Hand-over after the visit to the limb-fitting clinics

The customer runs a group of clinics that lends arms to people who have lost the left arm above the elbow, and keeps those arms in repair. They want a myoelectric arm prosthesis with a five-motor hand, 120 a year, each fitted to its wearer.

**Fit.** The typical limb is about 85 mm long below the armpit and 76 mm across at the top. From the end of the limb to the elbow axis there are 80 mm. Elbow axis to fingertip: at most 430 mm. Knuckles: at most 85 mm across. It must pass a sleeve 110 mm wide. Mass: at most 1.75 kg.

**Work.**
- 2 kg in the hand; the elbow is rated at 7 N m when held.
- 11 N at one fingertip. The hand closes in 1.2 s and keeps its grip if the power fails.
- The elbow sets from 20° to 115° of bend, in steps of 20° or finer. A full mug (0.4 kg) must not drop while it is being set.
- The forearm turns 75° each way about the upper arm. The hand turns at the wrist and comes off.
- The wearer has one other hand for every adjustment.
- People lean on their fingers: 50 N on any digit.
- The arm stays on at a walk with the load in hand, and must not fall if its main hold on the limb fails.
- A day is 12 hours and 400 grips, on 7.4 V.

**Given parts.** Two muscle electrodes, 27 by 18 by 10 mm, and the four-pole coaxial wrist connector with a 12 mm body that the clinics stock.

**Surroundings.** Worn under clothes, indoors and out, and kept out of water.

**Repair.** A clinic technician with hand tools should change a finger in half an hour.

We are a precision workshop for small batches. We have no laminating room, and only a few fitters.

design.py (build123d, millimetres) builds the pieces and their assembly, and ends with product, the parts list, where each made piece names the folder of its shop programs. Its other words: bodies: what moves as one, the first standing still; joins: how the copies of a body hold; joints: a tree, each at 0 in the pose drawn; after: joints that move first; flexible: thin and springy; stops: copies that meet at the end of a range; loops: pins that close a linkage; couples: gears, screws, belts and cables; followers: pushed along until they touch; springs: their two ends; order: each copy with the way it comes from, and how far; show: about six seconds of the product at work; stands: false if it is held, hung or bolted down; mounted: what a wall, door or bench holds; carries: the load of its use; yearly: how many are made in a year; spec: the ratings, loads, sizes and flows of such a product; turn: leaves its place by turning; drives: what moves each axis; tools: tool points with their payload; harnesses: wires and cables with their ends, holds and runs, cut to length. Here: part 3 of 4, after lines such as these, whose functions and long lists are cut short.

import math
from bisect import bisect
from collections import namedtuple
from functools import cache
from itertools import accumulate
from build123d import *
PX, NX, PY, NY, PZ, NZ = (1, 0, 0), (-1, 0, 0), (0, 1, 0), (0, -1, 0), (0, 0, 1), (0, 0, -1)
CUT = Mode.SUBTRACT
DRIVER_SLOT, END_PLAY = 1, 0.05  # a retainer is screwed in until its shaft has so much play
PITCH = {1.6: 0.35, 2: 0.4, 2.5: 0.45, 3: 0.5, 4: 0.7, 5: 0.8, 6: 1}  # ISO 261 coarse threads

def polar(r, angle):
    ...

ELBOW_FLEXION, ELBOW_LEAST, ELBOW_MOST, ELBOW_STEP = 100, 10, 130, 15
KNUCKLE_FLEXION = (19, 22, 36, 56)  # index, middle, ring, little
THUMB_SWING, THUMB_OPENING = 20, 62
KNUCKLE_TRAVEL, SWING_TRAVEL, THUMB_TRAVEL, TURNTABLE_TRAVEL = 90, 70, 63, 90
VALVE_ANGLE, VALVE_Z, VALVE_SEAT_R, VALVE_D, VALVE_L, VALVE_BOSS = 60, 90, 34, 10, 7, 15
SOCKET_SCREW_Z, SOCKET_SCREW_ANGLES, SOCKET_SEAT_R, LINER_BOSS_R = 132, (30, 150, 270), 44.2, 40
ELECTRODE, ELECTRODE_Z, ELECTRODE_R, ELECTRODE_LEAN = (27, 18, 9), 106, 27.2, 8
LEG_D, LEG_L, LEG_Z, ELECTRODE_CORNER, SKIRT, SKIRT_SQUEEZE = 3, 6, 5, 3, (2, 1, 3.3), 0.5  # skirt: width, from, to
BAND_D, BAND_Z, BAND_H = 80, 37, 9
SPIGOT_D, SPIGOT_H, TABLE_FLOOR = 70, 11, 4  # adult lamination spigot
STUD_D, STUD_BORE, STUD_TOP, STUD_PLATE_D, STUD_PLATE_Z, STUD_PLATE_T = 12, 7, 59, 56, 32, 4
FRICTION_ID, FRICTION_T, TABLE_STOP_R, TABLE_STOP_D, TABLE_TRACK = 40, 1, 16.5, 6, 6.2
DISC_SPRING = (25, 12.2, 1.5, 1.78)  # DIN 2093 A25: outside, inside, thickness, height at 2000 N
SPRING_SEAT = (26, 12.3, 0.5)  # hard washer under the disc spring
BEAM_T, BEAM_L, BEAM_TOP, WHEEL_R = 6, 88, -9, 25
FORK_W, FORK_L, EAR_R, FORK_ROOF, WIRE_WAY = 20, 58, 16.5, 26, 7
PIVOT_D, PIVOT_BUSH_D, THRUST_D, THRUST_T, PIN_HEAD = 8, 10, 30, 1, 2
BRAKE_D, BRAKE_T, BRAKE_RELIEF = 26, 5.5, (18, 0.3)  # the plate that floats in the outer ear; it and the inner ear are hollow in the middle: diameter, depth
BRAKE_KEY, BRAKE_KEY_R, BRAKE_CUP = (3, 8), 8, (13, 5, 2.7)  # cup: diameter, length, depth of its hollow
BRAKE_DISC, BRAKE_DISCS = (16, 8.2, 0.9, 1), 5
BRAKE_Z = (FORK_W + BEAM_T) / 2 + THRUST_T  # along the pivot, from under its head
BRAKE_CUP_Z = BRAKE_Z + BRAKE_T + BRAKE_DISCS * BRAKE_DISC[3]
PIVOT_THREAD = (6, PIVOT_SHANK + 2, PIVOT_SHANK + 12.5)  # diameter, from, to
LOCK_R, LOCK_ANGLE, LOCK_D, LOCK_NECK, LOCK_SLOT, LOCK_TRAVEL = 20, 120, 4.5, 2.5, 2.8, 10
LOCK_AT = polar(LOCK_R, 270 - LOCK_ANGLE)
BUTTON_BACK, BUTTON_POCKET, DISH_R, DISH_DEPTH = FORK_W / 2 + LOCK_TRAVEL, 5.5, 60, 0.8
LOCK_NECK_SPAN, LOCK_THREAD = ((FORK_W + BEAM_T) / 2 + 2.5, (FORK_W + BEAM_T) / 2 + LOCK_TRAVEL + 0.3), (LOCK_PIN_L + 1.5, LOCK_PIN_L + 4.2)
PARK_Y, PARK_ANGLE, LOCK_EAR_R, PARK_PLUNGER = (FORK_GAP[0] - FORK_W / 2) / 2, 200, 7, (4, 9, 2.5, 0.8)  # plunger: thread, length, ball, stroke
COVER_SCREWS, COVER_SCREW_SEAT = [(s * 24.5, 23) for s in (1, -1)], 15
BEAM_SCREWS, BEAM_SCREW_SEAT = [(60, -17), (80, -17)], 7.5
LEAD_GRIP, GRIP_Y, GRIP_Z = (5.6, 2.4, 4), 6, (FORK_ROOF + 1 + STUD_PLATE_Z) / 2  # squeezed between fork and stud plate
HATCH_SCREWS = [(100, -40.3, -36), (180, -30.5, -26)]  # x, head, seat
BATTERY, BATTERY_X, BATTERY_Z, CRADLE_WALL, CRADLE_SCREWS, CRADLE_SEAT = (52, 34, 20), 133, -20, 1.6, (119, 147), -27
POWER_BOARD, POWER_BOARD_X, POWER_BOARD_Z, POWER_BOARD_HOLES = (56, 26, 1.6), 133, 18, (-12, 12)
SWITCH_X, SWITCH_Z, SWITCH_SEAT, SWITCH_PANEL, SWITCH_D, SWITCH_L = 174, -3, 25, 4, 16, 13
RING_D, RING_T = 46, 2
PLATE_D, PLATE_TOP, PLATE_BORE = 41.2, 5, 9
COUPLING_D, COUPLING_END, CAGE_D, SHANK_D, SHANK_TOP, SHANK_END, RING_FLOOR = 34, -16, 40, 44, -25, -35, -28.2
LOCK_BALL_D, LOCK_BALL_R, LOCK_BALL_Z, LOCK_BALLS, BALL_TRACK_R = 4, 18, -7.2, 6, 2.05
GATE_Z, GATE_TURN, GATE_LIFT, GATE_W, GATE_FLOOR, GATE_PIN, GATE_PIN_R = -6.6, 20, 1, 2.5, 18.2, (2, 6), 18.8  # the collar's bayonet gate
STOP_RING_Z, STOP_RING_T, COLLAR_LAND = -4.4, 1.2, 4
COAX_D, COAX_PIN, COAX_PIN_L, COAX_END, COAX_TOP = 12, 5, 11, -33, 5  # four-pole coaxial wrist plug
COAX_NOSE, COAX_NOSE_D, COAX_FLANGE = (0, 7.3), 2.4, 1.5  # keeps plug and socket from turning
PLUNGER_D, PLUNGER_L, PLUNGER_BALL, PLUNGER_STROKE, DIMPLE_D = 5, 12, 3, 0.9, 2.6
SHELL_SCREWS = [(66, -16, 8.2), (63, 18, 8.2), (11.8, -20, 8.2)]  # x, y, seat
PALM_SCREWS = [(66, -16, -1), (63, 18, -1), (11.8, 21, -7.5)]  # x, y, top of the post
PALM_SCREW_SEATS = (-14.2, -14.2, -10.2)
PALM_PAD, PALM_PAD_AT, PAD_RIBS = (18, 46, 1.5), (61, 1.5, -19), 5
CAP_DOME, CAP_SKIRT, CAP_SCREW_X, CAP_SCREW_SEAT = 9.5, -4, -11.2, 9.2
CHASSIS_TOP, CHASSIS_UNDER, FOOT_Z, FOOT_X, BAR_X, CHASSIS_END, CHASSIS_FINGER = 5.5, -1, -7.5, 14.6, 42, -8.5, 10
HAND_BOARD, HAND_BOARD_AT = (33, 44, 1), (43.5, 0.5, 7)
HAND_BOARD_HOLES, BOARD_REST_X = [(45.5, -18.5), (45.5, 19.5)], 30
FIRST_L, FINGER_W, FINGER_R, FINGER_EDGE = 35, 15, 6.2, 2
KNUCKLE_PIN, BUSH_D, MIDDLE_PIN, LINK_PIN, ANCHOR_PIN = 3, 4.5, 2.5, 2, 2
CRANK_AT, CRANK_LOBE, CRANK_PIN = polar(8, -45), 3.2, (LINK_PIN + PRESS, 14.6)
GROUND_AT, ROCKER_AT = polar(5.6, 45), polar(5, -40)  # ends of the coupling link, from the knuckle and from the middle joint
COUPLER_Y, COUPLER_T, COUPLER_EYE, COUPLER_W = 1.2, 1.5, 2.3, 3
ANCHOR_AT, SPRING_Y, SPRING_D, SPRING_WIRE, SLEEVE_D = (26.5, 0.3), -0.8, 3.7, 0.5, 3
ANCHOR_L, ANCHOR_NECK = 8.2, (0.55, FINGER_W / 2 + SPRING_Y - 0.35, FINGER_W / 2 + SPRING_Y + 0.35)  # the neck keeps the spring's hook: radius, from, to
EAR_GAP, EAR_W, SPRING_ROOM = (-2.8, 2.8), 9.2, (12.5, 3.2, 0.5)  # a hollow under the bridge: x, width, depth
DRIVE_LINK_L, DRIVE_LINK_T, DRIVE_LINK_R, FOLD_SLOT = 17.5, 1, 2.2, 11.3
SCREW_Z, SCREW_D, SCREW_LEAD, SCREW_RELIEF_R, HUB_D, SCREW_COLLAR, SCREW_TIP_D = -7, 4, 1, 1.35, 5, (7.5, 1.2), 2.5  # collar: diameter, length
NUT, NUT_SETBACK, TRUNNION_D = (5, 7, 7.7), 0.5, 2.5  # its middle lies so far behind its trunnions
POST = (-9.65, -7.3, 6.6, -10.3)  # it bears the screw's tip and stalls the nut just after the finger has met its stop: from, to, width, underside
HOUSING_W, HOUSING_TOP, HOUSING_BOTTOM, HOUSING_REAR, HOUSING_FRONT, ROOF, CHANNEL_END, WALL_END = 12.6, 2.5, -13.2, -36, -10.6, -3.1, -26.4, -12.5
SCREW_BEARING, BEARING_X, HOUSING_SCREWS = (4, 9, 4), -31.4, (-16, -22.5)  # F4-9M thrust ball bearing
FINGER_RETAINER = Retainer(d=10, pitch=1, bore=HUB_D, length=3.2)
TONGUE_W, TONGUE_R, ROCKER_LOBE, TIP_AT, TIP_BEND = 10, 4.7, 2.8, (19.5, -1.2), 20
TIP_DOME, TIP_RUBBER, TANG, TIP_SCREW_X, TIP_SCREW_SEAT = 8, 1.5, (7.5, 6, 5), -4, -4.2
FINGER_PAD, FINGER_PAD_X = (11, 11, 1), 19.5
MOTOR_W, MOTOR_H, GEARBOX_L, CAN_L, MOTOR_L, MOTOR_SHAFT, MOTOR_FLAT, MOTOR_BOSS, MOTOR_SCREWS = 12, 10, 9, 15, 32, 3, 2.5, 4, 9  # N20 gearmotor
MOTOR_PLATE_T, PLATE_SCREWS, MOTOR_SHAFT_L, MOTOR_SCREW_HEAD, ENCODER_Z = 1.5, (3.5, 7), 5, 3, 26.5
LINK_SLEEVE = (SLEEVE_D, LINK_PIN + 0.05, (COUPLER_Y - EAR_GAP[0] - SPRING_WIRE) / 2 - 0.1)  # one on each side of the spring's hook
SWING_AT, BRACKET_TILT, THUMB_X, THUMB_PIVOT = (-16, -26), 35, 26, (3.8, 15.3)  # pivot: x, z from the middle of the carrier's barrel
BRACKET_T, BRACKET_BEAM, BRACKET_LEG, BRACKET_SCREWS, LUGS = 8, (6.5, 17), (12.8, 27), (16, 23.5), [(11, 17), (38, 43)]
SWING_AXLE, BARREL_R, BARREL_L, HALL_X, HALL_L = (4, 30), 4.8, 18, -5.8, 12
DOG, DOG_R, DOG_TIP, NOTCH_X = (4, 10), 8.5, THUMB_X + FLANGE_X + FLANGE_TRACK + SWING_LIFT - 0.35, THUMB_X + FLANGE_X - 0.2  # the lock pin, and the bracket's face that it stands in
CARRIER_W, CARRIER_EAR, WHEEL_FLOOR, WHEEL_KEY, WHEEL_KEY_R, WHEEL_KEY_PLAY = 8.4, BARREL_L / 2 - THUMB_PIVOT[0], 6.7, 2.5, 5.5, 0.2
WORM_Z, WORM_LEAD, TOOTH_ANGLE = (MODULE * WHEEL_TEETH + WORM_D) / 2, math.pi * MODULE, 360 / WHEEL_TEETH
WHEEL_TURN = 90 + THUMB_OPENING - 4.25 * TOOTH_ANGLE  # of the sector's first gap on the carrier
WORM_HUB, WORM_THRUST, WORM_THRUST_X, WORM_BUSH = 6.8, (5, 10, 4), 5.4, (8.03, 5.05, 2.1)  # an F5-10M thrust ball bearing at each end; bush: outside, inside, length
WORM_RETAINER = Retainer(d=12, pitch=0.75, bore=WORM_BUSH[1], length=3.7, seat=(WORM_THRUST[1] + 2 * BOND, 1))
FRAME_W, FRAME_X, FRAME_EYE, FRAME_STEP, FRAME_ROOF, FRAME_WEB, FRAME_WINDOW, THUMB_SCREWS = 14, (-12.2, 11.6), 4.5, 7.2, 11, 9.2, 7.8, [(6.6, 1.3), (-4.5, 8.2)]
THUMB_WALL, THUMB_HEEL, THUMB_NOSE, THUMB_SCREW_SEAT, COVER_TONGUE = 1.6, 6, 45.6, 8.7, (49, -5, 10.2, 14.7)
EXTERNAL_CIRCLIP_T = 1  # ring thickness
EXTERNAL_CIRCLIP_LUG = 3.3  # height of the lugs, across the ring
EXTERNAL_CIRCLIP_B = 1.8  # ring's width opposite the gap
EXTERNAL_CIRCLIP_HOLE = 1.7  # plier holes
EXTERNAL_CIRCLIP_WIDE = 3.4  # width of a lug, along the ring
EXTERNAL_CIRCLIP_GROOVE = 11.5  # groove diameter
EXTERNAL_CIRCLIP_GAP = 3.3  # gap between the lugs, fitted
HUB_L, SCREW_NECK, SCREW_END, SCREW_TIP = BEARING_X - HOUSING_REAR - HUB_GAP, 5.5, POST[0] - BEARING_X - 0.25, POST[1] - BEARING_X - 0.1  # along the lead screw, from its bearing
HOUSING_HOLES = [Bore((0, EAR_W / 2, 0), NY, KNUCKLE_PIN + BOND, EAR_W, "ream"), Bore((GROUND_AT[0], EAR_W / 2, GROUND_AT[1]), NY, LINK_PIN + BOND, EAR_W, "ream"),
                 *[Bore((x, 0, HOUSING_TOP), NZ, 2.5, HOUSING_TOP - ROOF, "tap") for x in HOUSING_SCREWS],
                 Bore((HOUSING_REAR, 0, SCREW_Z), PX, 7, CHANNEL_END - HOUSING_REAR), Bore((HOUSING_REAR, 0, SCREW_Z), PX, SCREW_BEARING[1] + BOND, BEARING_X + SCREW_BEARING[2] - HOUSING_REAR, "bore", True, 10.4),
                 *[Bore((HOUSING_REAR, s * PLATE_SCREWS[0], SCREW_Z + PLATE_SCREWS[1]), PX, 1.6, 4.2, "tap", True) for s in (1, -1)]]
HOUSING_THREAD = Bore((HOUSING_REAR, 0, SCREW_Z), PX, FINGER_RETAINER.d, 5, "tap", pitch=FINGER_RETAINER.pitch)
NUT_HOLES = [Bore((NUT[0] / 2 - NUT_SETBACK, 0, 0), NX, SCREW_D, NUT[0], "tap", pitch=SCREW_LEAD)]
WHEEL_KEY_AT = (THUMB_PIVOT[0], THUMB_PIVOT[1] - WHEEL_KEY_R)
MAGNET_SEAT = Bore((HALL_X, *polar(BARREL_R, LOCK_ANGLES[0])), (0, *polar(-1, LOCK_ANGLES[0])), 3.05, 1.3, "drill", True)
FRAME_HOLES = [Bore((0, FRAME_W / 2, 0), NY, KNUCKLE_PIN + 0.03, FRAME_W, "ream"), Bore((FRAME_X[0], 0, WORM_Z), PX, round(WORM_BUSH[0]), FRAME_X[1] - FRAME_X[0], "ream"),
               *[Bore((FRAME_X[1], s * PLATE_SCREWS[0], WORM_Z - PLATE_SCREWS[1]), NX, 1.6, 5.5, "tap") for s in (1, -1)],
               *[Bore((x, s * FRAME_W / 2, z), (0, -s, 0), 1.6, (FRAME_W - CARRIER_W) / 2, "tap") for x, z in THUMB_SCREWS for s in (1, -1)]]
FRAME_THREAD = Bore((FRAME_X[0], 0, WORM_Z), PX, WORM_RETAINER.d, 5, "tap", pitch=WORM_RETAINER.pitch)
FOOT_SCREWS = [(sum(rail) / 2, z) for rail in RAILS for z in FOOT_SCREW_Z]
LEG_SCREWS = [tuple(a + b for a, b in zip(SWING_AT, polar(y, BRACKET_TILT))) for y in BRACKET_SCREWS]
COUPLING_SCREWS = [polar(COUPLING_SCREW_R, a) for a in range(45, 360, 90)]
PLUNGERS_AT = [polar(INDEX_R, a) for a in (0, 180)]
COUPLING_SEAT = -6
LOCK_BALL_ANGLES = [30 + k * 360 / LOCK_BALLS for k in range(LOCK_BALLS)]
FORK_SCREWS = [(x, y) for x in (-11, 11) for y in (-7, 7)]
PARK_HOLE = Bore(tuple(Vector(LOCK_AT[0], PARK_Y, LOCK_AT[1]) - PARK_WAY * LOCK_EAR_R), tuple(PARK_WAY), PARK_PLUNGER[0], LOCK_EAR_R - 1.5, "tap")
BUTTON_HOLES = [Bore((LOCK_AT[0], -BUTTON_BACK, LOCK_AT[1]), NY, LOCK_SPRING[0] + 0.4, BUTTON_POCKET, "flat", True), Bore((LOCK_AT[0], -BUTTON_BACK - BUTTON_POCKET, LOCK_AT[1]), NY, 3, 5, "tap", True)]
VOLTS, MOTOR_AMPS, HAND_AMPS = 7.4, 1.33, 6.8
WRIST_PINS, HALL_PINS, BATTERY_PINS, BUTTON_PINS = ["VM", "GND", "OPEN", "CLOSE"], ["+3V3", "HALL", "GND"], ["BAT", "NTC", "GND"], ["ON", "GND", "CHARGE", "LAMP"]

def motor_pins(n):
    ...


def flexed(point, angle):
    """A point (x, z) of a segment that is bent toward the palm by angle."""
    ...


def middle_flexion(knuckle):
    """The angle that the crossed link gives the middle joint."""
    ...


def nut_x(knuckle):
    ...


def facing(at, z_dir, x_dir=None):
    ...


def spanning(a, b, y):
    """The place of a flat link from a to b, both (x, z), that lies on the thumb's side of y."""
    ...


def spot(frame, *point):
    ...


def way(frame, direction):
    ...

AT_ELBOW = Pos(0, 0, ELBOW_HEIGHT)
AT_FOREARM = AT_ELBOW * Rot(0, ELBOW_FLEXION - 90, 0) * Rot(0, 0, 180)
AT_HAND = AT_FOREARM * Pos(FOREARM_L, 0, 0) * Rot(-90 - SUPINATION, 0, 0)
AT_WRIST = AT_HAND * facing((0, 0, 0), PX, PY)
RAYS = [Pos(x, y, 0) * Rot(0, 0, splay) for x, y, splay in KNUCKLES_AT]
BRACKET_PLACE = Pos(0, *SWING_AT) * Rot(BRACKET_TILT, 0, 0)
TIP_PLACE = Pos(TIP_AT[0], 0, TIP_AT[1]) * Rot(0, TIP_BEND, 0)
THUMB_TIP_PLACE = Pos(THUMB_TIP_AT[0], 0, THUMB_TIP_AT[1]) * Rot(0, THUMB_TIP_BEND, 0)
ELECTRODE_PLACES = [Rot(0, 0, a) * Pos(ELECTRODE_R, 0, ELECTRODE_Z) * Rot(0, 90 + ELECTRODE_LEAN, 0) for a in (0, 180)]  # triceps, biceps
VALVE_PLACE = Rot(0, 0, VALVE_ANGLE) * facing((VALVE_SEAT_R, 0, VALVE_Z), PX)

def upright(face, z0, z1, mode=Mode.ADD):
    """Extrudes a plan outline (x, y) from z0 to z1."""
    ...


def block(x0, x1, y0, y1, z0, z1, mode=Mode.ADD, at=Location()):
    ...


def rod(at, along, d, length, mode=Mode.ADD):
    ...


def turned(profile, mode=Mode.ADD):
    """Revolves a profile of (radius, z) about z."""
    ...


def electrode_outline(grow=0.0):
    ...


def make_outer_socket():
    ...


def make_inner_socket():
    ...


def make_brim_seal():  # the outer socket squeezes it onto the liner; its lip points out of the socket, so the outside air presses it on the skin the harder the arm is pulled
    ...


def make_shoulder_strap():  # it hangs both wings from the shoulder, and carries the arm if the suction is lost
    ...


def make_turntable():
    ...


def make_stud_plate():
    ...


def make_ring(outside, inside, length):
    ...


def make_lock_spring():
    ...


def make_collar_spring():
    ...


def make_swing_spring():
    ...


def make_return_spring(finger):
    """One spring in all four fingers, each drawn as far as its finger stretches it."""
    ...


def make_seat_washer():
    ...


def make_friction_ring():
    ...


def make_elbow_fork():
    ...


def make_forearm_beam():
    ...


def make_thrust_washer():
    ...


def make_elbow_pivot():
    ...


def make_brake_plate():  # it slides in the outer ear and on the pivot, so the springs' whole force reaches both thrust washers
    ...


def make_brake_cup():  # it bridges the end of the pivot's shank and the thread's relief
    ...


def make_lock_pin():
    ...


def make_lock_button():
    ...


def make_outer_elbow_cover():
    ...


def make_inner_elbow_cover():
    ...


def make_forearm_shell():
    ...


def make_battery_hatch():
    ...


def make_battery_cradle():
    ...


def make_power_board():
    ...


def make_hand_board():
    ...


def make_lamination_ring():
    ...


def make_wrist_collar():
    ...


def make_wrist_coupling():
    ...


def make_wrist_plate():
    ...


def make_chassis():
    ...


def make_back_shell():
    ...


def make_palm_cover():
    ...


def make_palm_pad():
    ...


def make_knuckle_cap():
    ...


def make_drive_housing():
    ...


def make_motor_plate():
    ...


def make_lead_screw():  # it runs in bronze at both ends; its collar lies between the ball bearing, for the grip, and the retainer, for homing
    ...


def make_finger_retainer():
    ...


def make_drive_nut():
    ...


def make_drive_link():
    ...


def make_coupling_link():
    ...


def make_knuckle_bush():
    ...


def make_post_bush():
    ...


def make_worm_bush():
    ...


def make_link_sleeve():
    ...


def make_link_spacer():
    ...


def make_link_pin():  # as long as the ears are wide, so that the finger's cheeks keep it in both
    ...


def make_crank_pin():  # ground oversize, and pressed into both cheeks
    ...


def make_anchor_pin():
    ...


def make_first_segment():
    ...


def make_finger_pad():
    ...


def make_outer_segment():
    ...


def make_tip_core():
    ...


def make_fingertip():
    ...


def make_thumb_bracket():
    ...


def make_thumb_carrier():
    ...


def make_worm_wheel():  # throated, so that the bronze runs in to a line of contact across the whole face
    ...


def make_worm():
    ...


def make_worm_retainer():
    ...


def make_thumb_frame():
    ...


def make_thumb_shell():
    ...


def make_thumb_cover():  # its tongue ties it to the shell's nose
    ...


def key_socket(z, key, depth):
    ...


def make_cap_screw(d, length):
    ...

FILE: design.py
def make_sunk_screw(d, length):
    with BuildPart() as screw:
        turned([(0, -length), (0.4 * d, -length), (d / 2, 0.1 * d - length), (d / 2, -0.62 * d), (1.12 * d, 0), (0, 0)])
        key_socket(0, d - 1, 0.44 * d)
    return screw.part


def make_button_screw(length):
    with BuildPart() as screw:
        turned([(0, -length), (1.5, -length), (1.5, 0), (2.85, 0), (2.85, 0.3), (1.6, 1.65, 1.5), (0, 1.65)])
        key_socket(1.65, 2, 1)
    return screw.part


def make_tapping_screw():
    with BuildPart() as screw:
        turned([(0, -6.5), (0.2, -6.5), (1.1, -4.75), (1.1, 0), (2.1, 0), (2.1, 1.8, 0.9), (0, 1.8)])
        block(-1.1, 1.1, -0.25, 0.25, 1, 2, CUT)
        block(-0.25, 0.25, -1.1, 1.1, 1, 2, CUT)
    return screw.part


def make_insert():
    with BuildPart() as insert:
        turned([(1.5, -4), (2, -4), (2, 0), (1.5, 0)])
    return insert.part


def make_motor_screw():
    with BuildPart() as screw:
        turned([(0, -3), (0.6, -3), (0.8, -2.8), (0.8, 0.8 - MOTOR_SCREW_HEAD / 2), (MOTOR_SCREW_HEAD / 2, 0), (0, 0)])
        block(-0.8, 0.8, -0.2, 0.2, -0.5, 0, CUT)
        block(-0.2, 0.2, -0.8, 0.8, -0.5, 0, CUT)
    return screw.part


def make_pin(d, length):
    with BuildPart() as pin:
        rod((0, 0, 0), PZ, d, length)
        chamfer(pin.edges().filter_by(GeomType.CIRCLE), min(0.1 * d, 0.2 * length))
    return pin.part


def make_ball(d, z=0.0):
    with BuildPart() as ball:
        with Locations((0, 0, z)):
            Sphere(d / 2)
    return ball.part


def make_nut(d, flats, high, collar=0.0):
    with BuildPart() as nut:
        with BuildSketch():
            RegularPolygon(flats / 2, 6, major_radius=False)
        extrude(amount=high)
        if collar:
            turned([(0, high), (0.47 * flats, high), (0.4 * flats, high + collar), (0, high + collar)])
        rod((0, 0, 0), PZ, d, high + collar, CUT)
    return nut.part


def make_clip(outside, groove, thick, mouth):
    with BuildPart() as clip:
        with BuildSketch():
            Circle(outside / 2)
            Circle(groove / 2, mode=CUT)
            Rectangle(outside, mouth, align=(Align.MIN, Align.CENTER), mode=CUT)
        extrude(amount=thick)
    return clip.part


def make_external_circlip_ring():
    inner = EXTERNAL_CIRCLIP_GROOVE / 2  # it sits on the groove's floor
    across = EXTERNAL_CIRCLIP_GAP / 2 + EXTERNAL_CIRCLIP_WIDE / 2  # from the middle to a plier hole
    with BuildPart() as ring:
        with BuildSketch() as flat:
            with Locations((0, 0.2 * EXTERNAL_CIRCLIP_B)):
                Circle(inner + 0.8 * EXTERNAL_CIRCLIP_B)  # off centre: the ring thins towards its lugs
            with Locations((-across, -0.6 * inner), (across, -0.6 * inner)):
                Rectangle(EXTERNAL_CIRCLIP_WIDE, inner + EXTERNAL_CIRCLIP_LUG, align=(Align.CENTER, Align.MAX))
            Circle(inner + EXTERNAL_CIRCLIP_LUG, mode=Mode.INTERSECT)
            Circle(inner, mode=Mode.SUBTRACT)
            Rectangle(EXTERNAL_CIRCLIP_GAP, inner + 2 * EXTERNAL_CIRCLIP_LUG, align=(Align.CENTER, Align.MAX), mode=Mode.SUBTRACT)
            fillet(flat.vertices(), 0.15 * EXTERNAL_CIRCLIP_B)
            down = math.sqrt((inner + EXTERNAL_CIRCLIP_LUG - EXTERNAL_CIRCLIP_HOLE) ** 2 - across**2)
            with Locations((-across, -down), (across, -down)):
                Circle(EXTERNAL_CIRCLIP_HOLE / 2, mode=Mode.SUBTRACT)  # for the pliers
        extrude(amount=EXTERNAL_CIRCLIP_T)
    return ring.part


def make_disc_spring(outside, inside, thick, high):
    with BuildPart() as disc:
        turned([(outside / 2, 0), (outside / 2, thick), (inside / 2, high), (inside / 2, high - thick)])
    return disc.part


def make_shaft_washer(bore, outside, high):
    """The turning side of a thrust ball bearing, with its cage."""
    r = outside / 2 - 0.1
    with BuildPart() as washer:
        turned([(bore / 2, 0), (r, 0), (r, 0.3 * high), (r - 0.3, 0.3 * high), (r - 0.3, 0.7 * high), (bore / 2 + 0.3, 0.7 * high), (bore / 2 + 0.3, 0.3 * high), (bore / 2, 0.3 * high)])
    return washer.part


def make_housing_washer(bore, outside, high):
    with BuildPart() as washer:
        turned([(bore / 2 + 0.1, 0.7 * high + 0.03), (outside / 2, 0.7 * high + 0.03), (outside / 2, high), (bore / 2 + 0.1, high)])
    return washer.part


def make_plunger_body(d, length, ball):
    r = ball / 2
    with BuildPart() as sleeve:
        turned([(0, -length), (d / 2 - 0.4, -length), (d / 2, 0.4 - length), (d / 2, -0.4), (d / 2 - 0.4, 0), (r - 0.04, 0), (r - 0.04, -0.12), (r + 0.05, -0.12), (r + 0.05, -0.6 * length), (0, -0.6 * length)])
        block(-d, d, -0.4, 0.4, -length, 0.9 - length, CUT)
    return sleeve.part


def make_suction_valve():
    with BuildPart() as valve:
        turned([(2, -VALVE_L), (VALVE_D / 2, -VALVE_L), (VALVE_D / 2, 0), (6.5, 0), (6.5, 1.5), (3.5, 1.5), (3.5, 3, 0.8), (0, 3), (0, -2), (2, -2)])
    return valve.part


def make_gearmotor():
    with BuildPart() as motor:
        for z0, z1 in ((-1.5, 0), (-GEARBOX_L, 1 - GEARBOX_L), (-ENCODER_Z - 0.5, 0.5 - ENCODER_Z)):  # the gearbox's plates and the encoder's board
            block(-MOTOR_W / 2, MOTOR_W / 2, -MOTOR_H / 2, MOTOR_H / 2, z0, z1)
        for s in (1, -1):
            rod((s * (MOTOR_W / 2 - 1.1), s * (1.1 - MOTOR_H / 2), -0.5), NZ, 2, GEARBOX_L - 1)
        rod((-1.8, -1.8, 0.8 - GEARBOX_L), PZ, 5.8, 3.2)
        rod((0, 0, 0), PZ, MOTOR_BOSS, 0.8)
        with BuildSketch(Plane.XY.offset(-GEARBOX_L)):
            Circle(MOTOR_W / 2)
            Rectangle(MOTOR_W + 1, MOTOR_H, mode=Mode.INTERSECT)
        extrude(amount=-CAN_L)
        rod((0, 0, -GEARBOX_L - CAN_L), NZ, 5, 2.2)
        rod((0, 0, -ENCODER_Z), NZ, 1, 4)
        rod((0, 0, -MOTOR_L), PZ, 7.6, 3)  # the encoder's magnet
        rod((0, 0, -2), PZ, MOTOR_SHAFT + 0.06, 4, CUT)
        for s in (1, -1):
            rod((s * MOTOR_SCREWS / 2, 0, -2), PZ, 1.6, 4, CUT)
    return motor.part


def make_gearmotor_shaft():
    with BuildPart() as shaft:
        rod((0, 0, -4.5), PZ, MOTOR_SHAFT, MOTOR_SHAFT_L + 4.5)
        block(-2, 2, MOTOR_FLAT - MOTOR_SHAFT / 2, 2, 1, MOTOR_SHAFT_L, CUT)
        rod((0, 0, -4.5), PZ, 7.4, 2.9)  # the last gear
    return shaft.part


def make_coaxial_plug():
    face = RING_FLOOR + PLUNGER_L
    r = COAX_D / 2 - 0.03
    with BuildPart() as plug:
        turned([(0, COAX_END), (r, COAX_END), (r, RING_FLOOR - 1.05), (5.75, RING_FLOOR - 1.05), (5.75, RING_FLOOR), (r, RING_FLOOR), (r, face - COAX_FLANGE), (r + 1.3, face - COAX_FLANGE), (r + 1.3, face), (COAX_PIN / 2, face),
                (COAX_PIN / 2, face + COAX_PIN_L, 1), (0, face + COAX_PIN_L)])
        rod((*COAX_NOSE, face), NZ, COAX_NOSE_D, COAX_FLANGE)
    return plug.part


def make_coaxial_socket():
    r, face, deep = COAX_D / 2 - 0.03, -RING_T / 2, COUPLING_END + COAX_PIN_L + 0.3
    with BuildPart() as socket:
        turned([(COAX_PIN / 2 + 0.03, COUPLING_END), (r, COUPLING_END), (r, face - COAX_FLANGE), (r + 0.9, face - COAX_FLANGE), (r + 0.9, face), (PLATE_BORE / 2 - 0.03, face), (PLATE_BORE / 2 - 0.03, COAX_TOP), (0, COAX_TOP),
                (0, deep), (COAX_PIN / 2 + 0.03, deep)])
        rod((*COAX_NOSE, face), NZ, COAX_NOSE_D, COAX_FLANGE)
    return socket.part


def make_power_button():
    with BuildPart() as button:
        turned([(0, -SWITCH_L), (SWITCH_D / 2 - 1, -SWITCH_L), (SWITCH_D / 2 - 1, -9), (SWITCH_D / 2, -9), (SWITCH_D / 2, 0), (9, 0), (9, 1), (8, 2), (6, 2), (6, 1.2), (5.5, 1.2), (5.5, 2), (0, 2)])
    return button.part


def make_battery():
    with BuildPart() as battery:
        Box(*BATTERY, align=(Align.CENTER, Align.CENTER, Align.MIN))
        fillet(battery.edges().filter_by(Axis.X), 3)
    return battery.part


def make_electrode():
    with BuildPart() as electrode:
        upright(electrode_outline(), 0, ELECTRODE[2])
        fillet(electrode.faces().filter_by(Plane.XY).edges(), 1)
        rod((-6, 0, ELECTRODE[2]), NZ, 4, 0.8, CUT)  # gain adjuster
    return electrode.part


def make_electrode_skirt():
    with BuildPart() as skirt:
        upright(electrode_outline(SKIRT[0]), *SKIRT[1:])
        upright(electrode_outline(), *SKIRT[1:], CUT)
    return skirt.part


def make_electrode_contact():
    with BuildPart() as contact:
        with BuildSketch():
            SlotOverall(11, 4, rotation=90)
        extrude(amount=-1)
    return contact.part


# Places in the product
Finger = namedtuple("Finger", "name angle base first outer tip motor screw nut crank rocker spring spring_length")


def posed(name, ray, angle):
    base = AT_HAND * ray
    first = base * Rot(0, angle, 0)
    outer = first * Pos(FIRST_L, 0, 0) * Rot(0, middle_flexion(angle), 0)
    x, z = flexed(ROCKER_AT, middle_flexion(angle))
    sleeve, anchor = (Vector(p[0], SPRING_Y, p[1]) for p in (GROUND_AT, flexed(ANCHOR_AT, angle)))
    pull = (anchor - sleeve).normalized()
    return Finger(name, angle, base, first, outer, outer * TIP_PLACE, base * facing((HOUSING_REAR - MOTOR_PLATE_T, 0, SCREW_Z), PX, PY), base * facing((BEARING_X, 0, SCREW_Z), PX, PY),
                  (nut_x(angle), SCREW_Z), flexed(CRANK_AT, angle), flexed((FIRST_L + x, z), angle), base * facing(sleeve - pull * (LINK_PIN + SPRING_WIRE) / 2, pull, Vector(PY).cross(pull)),
                  round((anchor - sleeve).length + LINK_PIN / 2 + ANCHOR_NECK[0] + SPRING_WIRE, 2))


def crosswise(frame, at, y):
    """The place of a pin that starts at y and runs along +y through at, (x, z)."""
    return frame * facing((at[0], y, at[1]), PY, PX)


FINGERS = [posed(*row) for row in zip(("index", "middle", "ring", "little"), RAYS, KNUCKLE_FLEXION)]
AT_BRACKET = AT_HAND * BRACKET_PLACE
AT_CARRIER = AT_HAND * Pos(THUMB_X, *SWING_AT) * Rot(180 - THUMB_SWING, 0, 0)
AT_THUMB = AT_CARRIER * Pos(THUMB_PIVOT[0], 0, THUMB_PIVOT[1]) * Rot(0, -THUMB_OPENING, 0)
AT_WORM = AT_THUMB * facing((0, 0, WORM_Z), PX, PY)
AT_WORM_BEARINGS = [AT_WORM * facing((0, 0, s * WORM_THRUST_X), (0, 0, s)) for s in (1, -1)]  # for the grip, and for a push on the thumb's back
AT_THUMB_MOTOR = AT_THUMB * facing((FRAME_X[1] + MOTOR_PLATE_T, 0, WORM_Z), NX, PY)
AT_MOTORS = [f.motor for f in FINGERS] + [AT_THUMB_MOTOR]
AT_TIPS = [f.tip for f in FINGERS] + [AT_THUMB * THUMB_TIP_PLACE]
AT_PLUNGERS = [AT_WRIST * Pos(*p, RING_FLOOR + PLUNGER_L) for p in PLUNGERS_AT]
AT_PARK = AT_ELBOW * facing(PARK_HOLE.at, PARK_HOLE.along) * Pos(0, 0, LOCK_EAR_R - LOCK_D / 2 - 0.1)
AT_PIVOT = AT_ELBOW * facing((0, FORK_W / 2, 0), NY, PX)
AT_BRAKE_DISCS = [AT_PIVOT * Pos(0, 0, BRAKE_Z + BRAKE_T + (k + k % 2) * BRAKE_DISC[3]) * Rot(180 * k, 0, 0) for k in range(BRAKE_DISCS)]
AT_GATE_PIN = AT_WRIST * Rot(0, 0, -GATE_TURN / 2) * facing((GATE_PIN_R, 0, GATE_Z), PX)
AT_SWING_SPRING = AT_BRACKET * facing((LUGS[1][0], 0, 0), NX)
AT_ELECTRODES = [AT_ELBOW * place for place in ELECTRODE_PLACES]
AT_POWER_BOARD = AT_FOREARM * Pos(POWER_BOARD_X, 0, POWER_BOARD_Z) * Rot(180, 0, 0)
AT_SWITCH = AT_FOREARM * facing((SWITCH_X, -SWITCH_SEAT, SWITCH_Z), NY, PX)
AT_BATTERY = AT_FOREARM * Pos(BATTERY_X, 0, BATTERY_Z)

if __name__ == "__main__":
    insert, tapping_screw, cap_screw, sunk_screw, pin = make_insert(), make_tapping_screw(), cache(make_cap_screw), cache(make_sunk_screw), cache(make_pin)
    electrode, contact, leg, socket_screw = make_electrode(), make_electrode_contact(), make_pin(LEG_D, LEG_L), make_button_screw(8)
    thrust_washer, lock_ball, plunger, plunger_ball = make_thrust_washer(), make_ball(LOCK_BALL_D), make_plunger_body(PLUNGER_D, PLUNGER_L, PLUNGER_BALL), make_ball(PLUNGER_BALL, PLUNGER_STROKE - PLUNGER_BALL / 2)
    housing, motor, shaft, motor_plate, motor_screw, lead_screw = make_drive_housing(), make_gearmotor(), make_gearmotor_shaft(), make_motor_plate(), make_motor_screw(), make_lead_screw()
    retainer, post_bush, link_pin, crank_pin, anchor_pin = make_finger_retainer(), make_post_bush(), make_link_pin(), make_crank_pin(), make_anchor_pin()
    worm_inner, worm_outer = make_shaft_washer(*WORM_THRUST), make_housing_washer(*WORM_THRUST)
    screw_inner, screw_outer, skirt, brake_disc = make_shaft_washer(*SCREW_BEARING), make_housing_washer(*SCREW_BEARING), make_electrode_skirt(), make_disc_spring(*BRAKE_DISC)
    nut, drive_link, coupler, bush, sleeve, spacer = make_drive_nut(), make_drive_link(), make_coupling_link(), make_knuckle_bush(), make_link_sleeve(), make_link_spacer()
    first, finger_pad, outer, core, tip, cap = make_first_segment(), make_finger_pad(), make_outer_segment(), make_tip_core(), make_fingertip(), make_knuckle_cap()
    assembly = Compound(children=[
        AT_ELBOW * make_outer_socket(),  # Outer socket-1
        AT_ELBOW * make_inner_socket(),  # Inner socket-1
        *[AT_ELBOW * Rot(0, 0, a) * facing((LINER_BOSS_R, 0, SOCKET_SCREW_Z), PX) * insert for a in SOCKET_SCREW_ANGLES],  # Insert
        *[AT_ELBOW * Rot(0, 0, a) * facing((SOCKET_SEAT_R, 0, SOCKET_SCREW_Z), PX) * socket_screw for a in SOCKET_SCREW_ANGLES],  # Socket screw
        *[at * electrode for at in AT_ELECTRODES],  # Electrode
        *[at * Pos(x, 0, 0) * contact for at in AT_ELECTRODES for x in (-9, 0, 9)],  # Electrode contact
        *[at * facing((s * ELECTRODE[0] / 2, 0, LEG_Z), (s, 0, 0)) * leg for at in AT_ELECTRODES for s in (1, -1)],  # Electrode leg
        *[at * skirt for at in AT_ELECTRODES],  # Electrode skirt
        AT_ELBOW * make_brim_seal(),  # Brim seal-1
        AT_ELBOW * make_shoulder_strap(),  # Shoulder strap-1
        AT_ELBOW * VALVE_PLACE * make_suction_valve(),  # Suction valve-1
        AT_ELBOW * make_turntable(),  # Turntable-1
        AT_ELBOW * Pos(0, 0, BAND_Z - FRICTION_T) * make_friction_ring(),  # Friction ring-1
        AT_ELBOW * make_stud_plate(),  # Stud plate-1
        AT_ELBOW * Pos(0, 0, BAND_Z + TABLE_FLOOR) * make_seat_washer(),  # Seat washer-1
        AT_ELBOW * Pos(0, 0, BAND_Z + TABLE_FLOOR + SPRING_SEAT[2]) * make_disc_spring(*DISC_SPRING),  # Disc spring-1
        AT_ELBOW * Pos(0, 0, BAND_Z + TABLE_FLOOR + SPRING_SEAT[2] + DISC_SPRING[3]) * make_nut(STUD_D, 18, 10.8, 3.6),  # Turntable nut-1
        AT_ELBOW * Pos(TABLE_STOP_R, 0, STUD_PLATE_Z) * pin(TABLE_STOP_D, 12),  # Turntable stop pin-1
        AT_ELBOW * make_elbow_fork(),  # Elbow fork-1
        crosswise(AT_ELBOW, (0, GRIP_Z), GRIP_Y) * make_ring(*LEAD_GRIP),  # Lead grip-1
        *[AT_ELBOW * Pos(*p, STUD_PLATE_Z + STUD_PLATE_T - 0.09) * sunk_screw(3, 10) for p in FORK_SCREWS],  # Fork screw
        AT_PIVOT * make_elbow_pivot(),  # Elbow pivot-1
        AT_PIVOT * Pos(0, 0, BRAKE_Z) * make_brake_plate(),  # Brake plate-1
        AT_PIVOT * facing((0, BRAKE_KEY_R, BRAKE_Z + BRAKE_T / 2), PY) * pin(*BRAKE_KEY),  # Brake key pin-1
        *[at * brake_disc for at in AT_BRAKE_DISCS],  # Brake disc spring
        AT_PIVOT * Pos(0, 0, BRAKE_CUP_Z) * make_brake_cup(),  # Brake cup-1
        AT_PIVOT * Pos(0, 0, BRAKE_CUP_Z + BRAKE_CUP[1]) * make_nut(PIVOT_THREAD[0], 10, 5.2, 1.8),  # Pivot nut-1
        AT_PARK * make_plunger_body(*PARK_PLUNGER[:3]),  # Park plunger-1
        AT_PARK * make_ball(PARK_PLUNGER[2], PARK_PLUNGER[3] - PARK_PLUNGER[2] / 2),  # Park ball-1
        AT_ELBOW * facing((LOCK_AT[0], FORK_W / 2, LOCK_AT[1]), NY) * make_lock_pin(),  # Lock pin-1
        crosswise(AT_ELBOW, LOCK_AT, -BUTTON_BACK - BUTTON_POCKET) * make_lock_spring(),  # Lock spring-1
        AT_ELBOW * make_lock_button(),  # Lock button-1
        AT_ELBOW * make_outer_elbow_cover(),  # Outer elbow cover-1
        AT_ELBOW * make_inner_elbow_cover(),  # Inner elbow cover-1
        *[crosswise(AT_ELBOW, p, -FORK_W / 2) * insert for p in COVER_SCREWS],  # Insert
        *[crosswise(AT_ELBOW, p, COVER_SCREW_SEAT) * cap_screw(3, 30) for p in COVER_SCREWS],  # Cover screw
        AT_FOREARM * make_forearm_beam(),  # Forearm beam-1
        crosswise(AT_ELBOW, (0, 0), -BEAM_T / 2) * make_ring(PIVOT_BUSH_D, PIVOT_D, BEAM_T),  # Pivot bush-1
        *[crosswise(AT_ELBOW, (0, 0), y) * thrust_washer for y in (BEAM_T / 2, -BEAM_T / 2 - THRUST_T)],  # Thrust washer
        AT_FOREARM * make_forearm_shell(),  # Forearm shell-1
        *[AT_FOREARM * facing((x, -BEAM_SCREW_SEAT, z), NY) * cap_screw(4, 10) for x, z in BEAM_SCREWS],  # Beam screw
        AT_FOREARM * make_battery_hatch(),  # Battery hatch-1
        *[AT_FOREARM * facing((x, 0, seat), NZ) * insert for x, _, seat in HATCH_SCREWS],  # Insert
        *[AT_FOREARM * facing((x, 0, head), NZ) * sunk_screw(3, 8) for x, head, _ in HATCH_SCREWS],  # Hatch screw
        AT_BATTERY * make_battery_cradle(),  # Battery cradle-1
        *[AT_FOREARM * Pos(x, 0, CRADLE_SEAT + CRADLE_WALL) * tapping_screw for x in CRADLE_SCREWS],  # Cradle screw
        AT_BATTERY * make_battery(),  # Battery-1
        AT_POWER_BOARD * make_power_board(),  # Power board-1

        *[AT_POWER_BOARD * Pos(x, 0, POWER_BOARD[2]) * tapping_screw for x in POWER_BOARD_HOLES],  # Power board screw
        AT_SWITCH * make_power_button(),  # Power button-1
        AT_SWITCH * Pos(0, 0, -SWITCH_PANEL) * Rot(180, 0, 0) * make_nut(SWITCH_D, 19, 2.5),  # Button nut-1
        AT_WRIST * make_lamination_ring(),  # Lamination ring-1
        AT_WRIST * make_coaxial_plug(),  # Coaxial plug-1
        AT_WRIST * Pos(0, 0, RING_FLOOR - 1) * make_external_circlip_ring(),  # Plug circlip-1
        *[AT_WRIST * Pos(*polar(LOCK_BALL_R, a), LOCK_BALL_Z) * lock_ball for a in LOCK_BALL_ANGLES],  # Lock ball
        AT_WRIST * Pos(0, 0, SHANK_TOP) * make_collar_spring(),  # Collar spring-1
        AT_WRIST * make_wrist_collar(),  # Wrist collar-1
        AT_GATE_PIN * pin(*GATE_PIN),  # Gate pin-1
        AT_WRIST * Pos(0, 0, STOP_RING_Z) * make_clip(CAGE_D + 2.2, CAGE_D - 1.4, STOP_RING_T, 3),  # Collar stop ring-1
        *[at * plunger for at in AT_PLUNGERS],  # Ball plunger
        *[at * plunger_ball for at in AT_PLUNGERS],  # Plunger ball
        AT_WRIST * make_wrist_coupling(),  # Wrist coupling-1
        *[AT_WRIST * facing((*p, COUPLING_SEAT), NZ) * cap_screw(2.5, 10) for p in COUPLING_SCREWS],  # Coupling screw
        AT_WRIST * make_coaxial_socket(),  # Coaxial socket-1
        AT_WRIST * make_wrist_plate(),  # Wrist plate-1
        *[AT_WRIST * facing((*p, 0.09 - RING_T / 2), NZ) * sunk_screw(3, 10) for p in FOOT_SCREWS + LEG_SCREWS],  # Wrist screw
        AT_HAND * make_chassis(),  # Chassis-1
        AT_HAND * Pos(*HAND_BOARD_AT) * make_hand_board(),  # Hand board-1
        *[AT_HAND * Pos(*p, HAND_BOARD_AT[2] + HAND_BOARD[2]) * cap_screw(2, 5) for p in HAND_BOARD_HOLES],  # Hand board screw
        AT_HAND * make_back_shell(),  # Back shell-1
        *[AT_HAND * Pos(*p) * cap_screw(1.6, 5) for p in SHELL_SCREWS],  # Shell screw
        AT_HAND * make_palm_cover(),  # Palm cover-1
        *[AT_HAND * facing((x, y, seat), NZ) * cap_screw(1.6, 16) for (x, y, _), seat in zip(PALM_SCREWS[:2], PALM_SCREW_SEATS)],  # Palm screw
        AT_HAND * facing((*PALM_SCREWS[2][:2], PALM_SCREW_SEATS[2]), NZ) * cap_screw(1.6, 5),  # Shell screw-4
        AT_HAND * Pos(*PALM_PAD_AT) * Rot(180, 0, 0) * make_palm_pad(),  # Palm pad-1
        *[f.base * cap for f in FINGERS],  # Knuckle cap
        *[f.base * Pos(CAP_SCREW_X, 0, CAP_SCREW_SEAT) * cap_screw(1.6, 6) for f in FINGERS],  # Cap screw
        *[f.base * housing for f in FINGERS],  # Drive housing
        *[f.base * Pos(x, 0, CHASSIS_TOP - 0.1) * sunk_screw(2.5, 8) for f in FINGERS for x in HOUSING_SCREWS],  # Housing screw
        *[f.motor * motor for f in FINGERS],  # Finger motor
        *[f.motor * shaft for f in FINGERS],  # Finger motor shaft
        *[at * motor_plate for at in AT_MOTORS],  # Motor plate
        *[at * Pos(s * MOTOR_SCREWS / 2, 0, MOTOR_PLATE_T - 0.05) * motor_screw for at in AT_MOTORS for s in (1, -1)],  # Motor screw
        *[at * facing((s * PLATE_SCREWS[0], PLATE_SCREWS[1], 0), NZ) * cap_screw(1.6, 5) for at in AT_MOTORS for s in (1, -1)],  # Plate screw
        *[f.screw * lead_screw for f in FINGERS],  # Lead screw
        *[f.screw * Pos(0, 0, -SCREW_COLLAR[1] - END_PLAY - FINGER_RETAINER.length) * retainer for f in FINGERS],  # Finger retainer
        *[f.base * facing((POST[1], 0, SCREW_Z), NX) * post_bush for f in FINGERS],  # Post bush
        *[f.screw * screw_inner for f in FINGERS],  # Screw bearing inner ring
        *[f.screw * screw_outer for f in FINGERS],  # Screw bearing outer ring
        *[f.base * Pos(f.nut[0], 0, SCREW_Z) * nut for f in FINGERS],  # Drive nut
        *[f.base * spanning(f.nut, f.crank, y) * drive_link for f in FINGERS for y in (EAR_W / 2, DRIVE_LINK_T - EAR_W / 2)],  # Drive link
        *[f.first * first for f in FINGERS],  # First segment
        *[f.first * facing((0, s * FINGER_W / 2, 0), (0, -s, 0)) * bush for f in FINGERS for s in (1, -1)],  # Knuckle bush
        *[f.first * Pos(FINGER_PAD_X, 0, -FINGER_R - FINGER_PAD[2]) * finger_pad for f in FINGERS],  # Finger pad
        *[crosswise(f.base, (0, 0), -7) * pin(KNUCKLE_PIN, 14) for f in FINGERS],  # Knuckle pin
        *[crosswise(f.first, CRANK_AT, -CRANK_PIN[1] / 2) * crank_pin for f in FINGERS],  # Crank pin
        *[crosswise(f.first, CRANK_AT, -NUT[1] / 2) * spacer for f in FINGERS],  # Link spacer
        *[crosswise(f.first, (FIRST_L, 0), -7) * pin(MIDDLE_PIN, 14) for f in FINGERS],  # Middle pin
        *[crosswise(f.first, ANCHOR_AT, -FINGER_W / 2) * anchor_pin for f in FINGERS],  # Anchor pin
        *[crosswise(f.base, GROUND_AT, -EAR_W / 2) * link_pin for f in FINGERS],  # Link pin
        *[crosswise(f.base, GROUND_AT, y) * sleeve for f in FINGERS for y in (EAR_GAP[0], COUPLER_Y - LINK_SLEEVE[2] - 0.1)],  # Link sleeve
        *[f.base * spanning(GROUND_AT, f.rocker, COUPLER_Y + COUPLER_T) * coupler for f in FINGERS],  # Coupling link
        *[crosswise(f.outer, ROCKER_AT, -TONGUE_W / 2) * pin(LINK_PIN, TONGUE_W) for f in FINGERS],  # Rocker pin
        FINGERS[0].spring * make_return_spring(0),  # Index return spring-1
        FINGERS[1].spring * make_return_spring(1),  # Middle return spring-1
        FINGERS[2].spring * make_return_spring(2),  # Ring return spring-1
        FINGERS[3].spring * make_return_spring(3),  # Little return spring-1
        *[f.outer * outer for f in FINGERS],  # Outer segment
        *[at * core for at in AT_TIPS],  # Tip core
        *[at * tip for at in AT_TIPS],  # Fingertip
        *[at * facing((TIP_SCREW_X, 0, TIP_SCREW_SEAT), NZ) * tapping_screw for at in AT_TIPS],  # Tip screw
        AT_BRACKET * make_thumb_bracket(),  # Thumb bracket-1
        AT_BRACKET * facing((LUGS[1][1] - 1, 0, 0), NX) * pin(*SWING_AXLE),  # Swing axle-1
        AT_SWING_SPRING * make_swing_spring(),  # Swing spring-1
        AT_BRACKET * facing((DOG_TIP, DOG_R, 0), NX) * pin(*DOG),  # Swing lock pin-1
        AT_BRACKET * facing((THUMB_X + HALL_X, BRACKET_BEAM[0] - 1, 0), PY) * pin(4, HALL_L),  # Hall sensor-1
        AT_CARRIER * make_thumb_carrier(),  # Thumb carrier-1
        AT_CARRIER * facing(MAGNET_SEAT.at, MAGNET_SEAT.along) * Pos(0, 0, 0.3) * pin(3, 1),  # Swing magnet-1
        AT_CARRIER * facing((THUMB_PIVOT[0], 0, THUMB_PIVOT[1]), NY, PX) * Rot(0, 0, WHEEL_TURN) * make_worm_wheel(),  # Worm wheel-1
        crosswise(AT_CARRIER, WHEEL_KEY_AT, -4) * pin(WHEEL_KEY, 8),  # Wheel key pin-1
        crosswise(AT_CARRIER, THUMB_PIVOT, -7) * pin(KNUCKLE_PIN, 14),  # Thumb pin-1
        AT_THUMB * make_thumb_frame(),  # Thumb frame-1
        AT_WORM * make_worm(),  # Worm-1
        *[at * worm_inner for at in AT_WORM_BEARINGS],  # Worm thrust bearing inner ring
        *[at * worm_outer for at in AT_WORM_BEARINGS],  # Worm thrust bearing outer ring
        AT_WORM * Pos(0, 0, WORM_RETAINER.seat[1] - WORM_RETAINER.length - WORM_THRUST_X - WORM_THRUST[2]) * make_worm_retainer(),  # Worm retainer-1
        AT_WORM * facing((0, 0, FRAME_X[1]), NZ) * make_worm_bush(),  # Worm bush-1
        AT_THUMB_MOTOR * motor,  # Thumb motor-1
        AT_THUMB_MOTOR * Rot(0, 0, 180) * make_gearmotor_shaft(),  # Thumb motor shaft-1
        AT_THUMB * make_thumb_shell(),  # Thumb shell-1
        AT_THUMB * make_thumb_cover(),  # Thumb cover-1
        *[AT_THUMB * facing((x, s * THUMB_SCREW_SEAT, z), (0, s, 0)) * cap_screw(1.6, 4) for s in (1, -1) for x, z in THUMB_SCREWS],  # Thumb screw
    ])


def copies(name, *numbers):
    return [f"{name}-{n}" for n in numbers]


def each(n, *names):
    return [f"{name}-{n}" for name in names]


def pair(name, n):
    return copies(name, 2 * n - 1, 2 * n)


def made(material, finish, *names):
    return {name: {"folder": name.lower().replace(" ", "_"), "material": material, "finish": finish, **({"threads": THREADS[name]} if name in THREADS else {})} for name in names}


def unit(name, material, finish, grams, threads=()):
    return {"bought": name, "material": material, "finish": finish, "grams": grams, **({"threads": threads} if threads else {})}


def thread(male, d, start, end, pitch=None):
    return {"male": male, "d": d, "pitch": pitch or PITCH[d], "from": list(start), "to": list(end)}


def tapped(*bores):
    return [thread(False, b.d, b.at, Vector(b.at) + Vector(b.along) * b.depth, b.pitch) for b in bores if b.kind == "tap"]


def joint(name, kind, on, moves, frame, at, axis, span=None, **more):
    return {"name": name, "type": kind, "on": on, "moves": moves, "at": spot(frame, *at), "axis": way(frame, axis), **({"range": span} if span else {}), **more}


def put(names, frame=None, side=None, travel=30, **more):
    names = [names] if isinstance(names, str) else names
    return {"put": names, **({"from": way(frame, side), "travel": travel} if side else {}), **more}


def group(name, *steps):
    return {"group": name, "steps": list(steps)}


def motor_steps(n, parts):
    at = AT_MOTORS[n - 1]
    return [put(parts), put(f"Motor plate-{n}", at, PZ, 15), put(pair("Motor screw", n), at, PZ, 15)]


def tip_steps(n):
    at = AT_TIPS[n - 1]
    return [group(f"tip {n}", put(f"Tip core-{n}"), put(f"Fingertip-{n}", at, PX, 25)),  # the rubber is moulded round its core
            put(f"@tip {n}", at, PX, 12), put(f"Tip screw-{n}", at, NZ, 12)]


def finger_steps(n, f):
    (link_a, link_b), (bush_a, bush_b) = pair("Drive link", n), pair("Knuckle bush", n)
    return group(
        f.name,
        put(f"Drive housing-{n}"), put(f"Post bush-{n}", f.base, PX, 8),
        group(f"{f.name} nut", put(f"Drive nut-{n}"), put(link_a, f.base, PY, 5), put(link_b, f.base, NY, 5)), put(f"@{f.name} nut", f.base, NZ, 15),
        group(f"{f.name} screw", put(f"Lead screw-{n}"), put(each(n, "Screw bearing inner ring", "Screw bearing outer ring"), f.base, PX)),
        put(f"@{f.name} screw", f.base, NX, 35), put(f"Finger retainer-{n}", f.base, NX, 10),  # the lead screw is turned into its nut on the way
        group(f"{f.name} drive", *motor_steps(n, each(n, "Finger motor", "Finger motor shaft"))), put(f"@{f.name} drive", f.base, NX, 10), put(pair("Plate screw", n), f.base, NX, 45),
        group(f"{f.name} outer", put(f"Outer segment-{n}"), put(f"Coupling link-{n}", f.outer, NZ, 15), put(f"Rocker pin-{n}", f.base, PY, 12), *tip_steps(n)),
        put(f"@{f.name} outer", f.first, PZ, 20), put(pair("Link sleeve", n), f.base, PZ, 10), put(f"Link pin-{n}", f.base, PY, 15),
        group(f"{f.name} first", put(f"First segment-{n}"), put(bush_a, f.base, PY, 6), put([bush_b, f"Anchor pin-{n}"], f.base, NY, 12)), put(f"@{f.name} first", f.first, PZ, 25),
        put(f"{f.name.title()} return spring-1", f.first, (0.5, 0, -0.87), 16), put(f"Link spacer-{n}", f.base, NZ, 10),
        put(each(n, "Knuckle pin", "Crank pin", "Middle pin"), f.base, PY, 18), put(f"Finger pad-{n}", f.base, PY, 18))


def finger_joints(f):
    name, (gx, gz) = f.name, GROUND_AT
    return [joint(f"{name} knuckle", "hinge", "palm", f"{name} first", f.base, (0, 0, 0), PY, [-f.angle, KNUCKLE_TRAVEL - f.angle]),
            joint(f"{name} middle joint", "hinge", f"{name} first", f"{name} outer", f.outer, (0, 0, 0), PY),
            joint(f"{name} coupler", "hinge", "palm", f"{name} coupler", f.base, (gx, COUPLER_Y + COUPLER_T / 2, gz), PY),
            joint(f"{name} nut", "slide", "palm", f"{name} nut", f.base, (f.nut[0], 0, SCREW_Z), NX, [f.nut[0] - nut_x(0), f.nut[0] - nut_x(KNUCKLE_TRAVEL)]),
            joint(f"{name} links", "hinge", f"{name} first", f"{name} links", f.base, (f.crank[0], 0, f.crank[1]), PY),
            joint(f"{name} screw", "hinge", "palm", f"{name} screw", f.screw, (0, 0, 2), PZ)]


def lead(copy, frame, at, out, row, pitch, by="lead"):
    return {"on": copy, "by": by, "at": spot(frame, *at), "out": way(frame, out), "row": way(frame, row), "pitch": pitch}


def hold(frame, at, along, **how):
    return {**how, "at": spot(frame, *at), "along": way(frame, along)}


def led(frame, *points):
    return [spot(frame, *p) for p in points]


def wires(start, end, nets, size, colours, amps):
    """Silicone wires of AWG size (AWG30 bears 2 A); those that feed the whole hand are AWG20 (12 A)."""
    return [[net, f"{start}.{k}", f"{end}.{k}", f"AWG{20 if load == HAND_AMPS else size} silicone {colour}", load] for k, (net, colour, load) in enumerate(zip(nets, colours.split(), amps), 1)]


def motor_harness(name, n, copy, step, runs, holds=None, **plug):
    return {"name": name, "after": step, "holds": holds or {}, "runs": runs,
            "ends": {"motor": lead(copy, AT_MOTORS[n - 1], (0, MOTOR_H / 2, -ENCODER_Z), PY, PX, 1, "solder"), "board": {"board": "Hand board-1", "ref": f"J{n}", "keyed": "by length", "amps": PICO_CLASP_AMPS, **plug}},
            "wires": wires("motor", "board", motor_pins(n), 30, "red black yellow green blue white", (MOTOR_AMPS, 0.01, 0.001, 0.001, 0.01, MOTOR_AMPS))}


def wrist_wires(start, end):
    return wires(start, end, WRIST_PINS, 26, "red black white yellow", (HAND_AMPS, HAND_AMPS, 0.001, 0.001))


def gesture(seconds, arm, lock, fingers, thumb, swing=0, lift=0):
    digits = {"thumb": thumb, "thumb swing.turn": swing, "thumb swing.slide": -lift, **{f"{f.name} knuckle": fingers - f.angle for f in FINGERS}}
    return {"move": {**arm, "elbow lock": lock, **digits}, "seconds": seconds}


AS_WORN, REACHING, LIFTING = [dict(zip(("turntable", "elbow", "wrist"), row)) for row in ((0, 0, 0), (-25, -4 * ELBOW_STEP, 60), (0, ELBOW_STEP, 0))]
FINGER_MOTOR = "micro metal gear motor N20 high power, 6 V, 50:1, 600 rpm, stall 0.09 N m at 1.6 A, encoder, 5 mm shaft"
THUMB_MOTOR = "micro metal gear motor N20 high power, 6 V, 100:1, 310 rpm, stall 0.17 N m at 1.6 A, encoder, 5 mm shaft"
PICO_CLASP_AMPS, NANO_FIT_AMPS = 1.5, 8  # a contact's rating with AWG30, and with AWG20
MOTOR_THREADS = [thread(False, 1.6, (s * MOTOR_SCREWS / 2, 0, 0), (s * MOTOR_SCREWS / 2, 0, -1.5)) for s in (1, -1)]
THREADS = {"Lead screw": [thread(True, SCREW_D, (0, 0, SCREW_NECK), (0, 0, SCREW_END), SCREW_LEAD)], "Drive nut": tapped(*NUT_HOLES), "Drive housing": tapped(HOUSING_THREAD, *HOUSING_HOLES), "Thumb frame": tapped(FRAME_THREAD, *FRAME_HOLES),
           **{name: [thread(True, r.d, (0, 0, 0), (0, 0, r.length), r.pitch)] for name, r in (("Finger retainer", FINGER_RETAINER), ("Worm retainer", WORM_RETAINER))},
           "Elbow pivot": [thread(True, PIVOT_THREAD[0], *[(0, 0, z) for z in PIVOT_THREAD[1:]])], "Lock pin": [thread(True, 3, *[(0, 0, z) for z in LOCK_THREAD])], "Lock button": tapped(*BUTTON_HOLES)}
PLUNGER = "ball plunger M5 x 12, slot, stainless, reinforced spring, 19 to 30 N"
PARK = "ball plunger M4 x 9, slot, stainless, reinforced spring, 8.5 to 14 N"
MYO = "myoelectrode 27 x 18 x 10 for suction sockets, with sealing skirt and amplifier, 4.8 to 8.4 V, 2 mA"
SCREW_THRUST_BEARING, WORM_THRUST_BEARING = "thrust ball bearing F4-9M, 4 x 9 x 4, static rating 640 N", "thrust ball bearing F5-10M, 5 x 10 x 4, static rating 830 N"
STANDARD = {"Insert": "INSERT M3x4", "Socket screw": "ISO7380 M3x8", "Turntable nut": "ISO10511 M12x1", "Turntable stop pin": "ISO2338 6x12", "Fork screw": "ISO10642 M3x10", "Pivot nut": "ISO7040 M6", "Brake key pin": "ISO2338 3x8",
            "Cover screw": "ISO4762 M3x30", "Beam screw": "ISO4762 M4x10", "Hatch screw": "ISO10642 M3x8", "Cradle screw": "TAPPING 2.2x6.5",
            "Power board screw": "TAPPING 2.2x6.5", "Lock ball": "BALL 4", "Coupling screw": "ISO4762 M2.5x10", "Wrist screw": "ISO10642 M3x10", "Hand board screw": "ISO4762 M2x5",
            "Shell screw": "ISO4762 M1.6x5", "Palm screw": "ISO4762 M1.6x16", "Cap screw": "ISO4762 M1.6x6", "Housing screw": "ISO10642 M2.5x8",
            "Plate screw": "ISO4762 M1.6x5", "Knuckle pin": "ISO2338 3x14",
            "Middle pin": "ISO2338 2.5x14", "Rocker pin": "ISO2338 2x10", "Tip screw": "TAPPING 2.2x6.5",
            "Swing magnet": "MAGNET 3x1", "Wheel key pin": "ISO2338 2.5x8", "Thumb pin": "ISO2338 3x14", "Thumb screw": "ISO4762 M1.6x4"}
FINISHES = {**{name: "stainless steel" for name, size in STANDARD.items() if size.startswith(("ISO", "DIN", "TAPPING", "BALL"))},
            **{f"{name} screw": "blackened steel" for name in ("Socket", "Cover", "Beam", "Hatch", "Shell", "Palm", "Cap", "Tip", "Thumb")}}
DIGITS, BRAKE_STACK = list(enumerate(FINGERS, 1)), copies("Brake disc spring", *range(1, BRAKE_DISCS + 1))

product = {
    "name": "Myoelectric arm prosthesis with a five-motor hand",
    "yearly": 120,
    "pieces": {
        **made("PA12", "#141415 plastic", "Outer socket", "Inner socket", "Battery cradle", "Tip core"),
        **made("PA12", "#1b1918 paint", "Outer elbow cover", "Inner elbow cover", "Forearm shell", "Battery hatch"),
        **made("PA12", "#2b2b2d plastic", "Back shell", "Palm cover", "Knuckle cap", "Outer segment", "Thumb shell", "Thumb cover"),
        **made("aluminium 7075-T6", "#1c1c1e anodised", "Turntable", "Drive housing", "First segment", "Thumb bracket", "Thumb frame", "Chassis", "Elbow fork", "Forearm beam"),
        **made("aluminium 7075-T6", "aluminium", "Stud plate", "Lock button", "Lamination ring", "Wrist plate"),
        **made("stainless steel 303", "stainless steel", "Elbow pivot", "Brake plate", "Brake cup", "Wrist coupling", "Lead screw", "Anchor pin"),
        **made("case-hardening steel 16MnCr5", "steel", "Worm"),
        **made("stainless steel 420", "blackened steel", "Wrist collar", "Thumb carrier"),
        **made("stainless steel 420", "stainless steel", "Lock pin", "Link pin", "Crank pin"),
        **made("stainless steel 304", "stainless steel", "Motor plate"),
        **made("phosphor bronze", "bronze", "Drive nut", "Finger retainer", "Post bush", "Knuckle bush", "Worm wheel", "Worm bush", "Worm retainer"),
        **made("brass C360", "brass", "Link sleeve", "Link spacer"),
        **made("acetal (POM)", "black plastic", "Friction ring"),
        **made("silicone", "black rubber", "Fingertip", "Brim seal"),
        **made("rubber NBR", "black rubber", "Palm pad", "Finger pad"),
        **made("stainless spring steel 301", "stainless steel", "Drive link", "Coupling link", "Seat washer", "Lock spring", "Collar spring", "Swing spring", *[f"{f.name.title()} return spring" for f in FINGERS]),
        **made("FR4", "green", "Power board", "Hand board"),
        **{name: {"bought": size, **({"finish": FINISHES[name]} if name in FINISHES else {})} for name, size in STANDARD.items()},
        "Finger motor": unit(FINGER_MOTOR, "steel", "zinc steel", 10.5, MOTOR_THREADS),
        "Finger motor shaft": unit(FINGER_MOTOR, "steel", "steel", 1.3),
        "Thumb motor": unit(THUMB_MOTOR, "steel", "zinc steel", 10.5, MOTOR_THREADS),
        "Thumb motor shaft": unit(THUMB_MOTOR, "steel", "steel", 1.5),
        "Swing axle": unit("hardened dowel pin 4 m6 x 30, stainless, ISO 8734", "hardened stainless steel", "stainless steel", 2.9),
        "Swing lock pin": unit("hardened dowel pin 4 m6 x 10, stainless, ISO 8734", "hardened stainless steel", "stainless steel", 1),
        "Worm thrust bearing inner ring": unit(WORM_THRUST_BEARING, "bearing steel", "steel", 0.8),
        "Worm thrust bearing outer ring": unit(WORM_THRUST_BEARING, "bearing steel", "steel", 0.5),
        "Screw bearing inner ring": unit(SCREW_THRUST_BEARING, "bearing steel", "steel", 0.7),
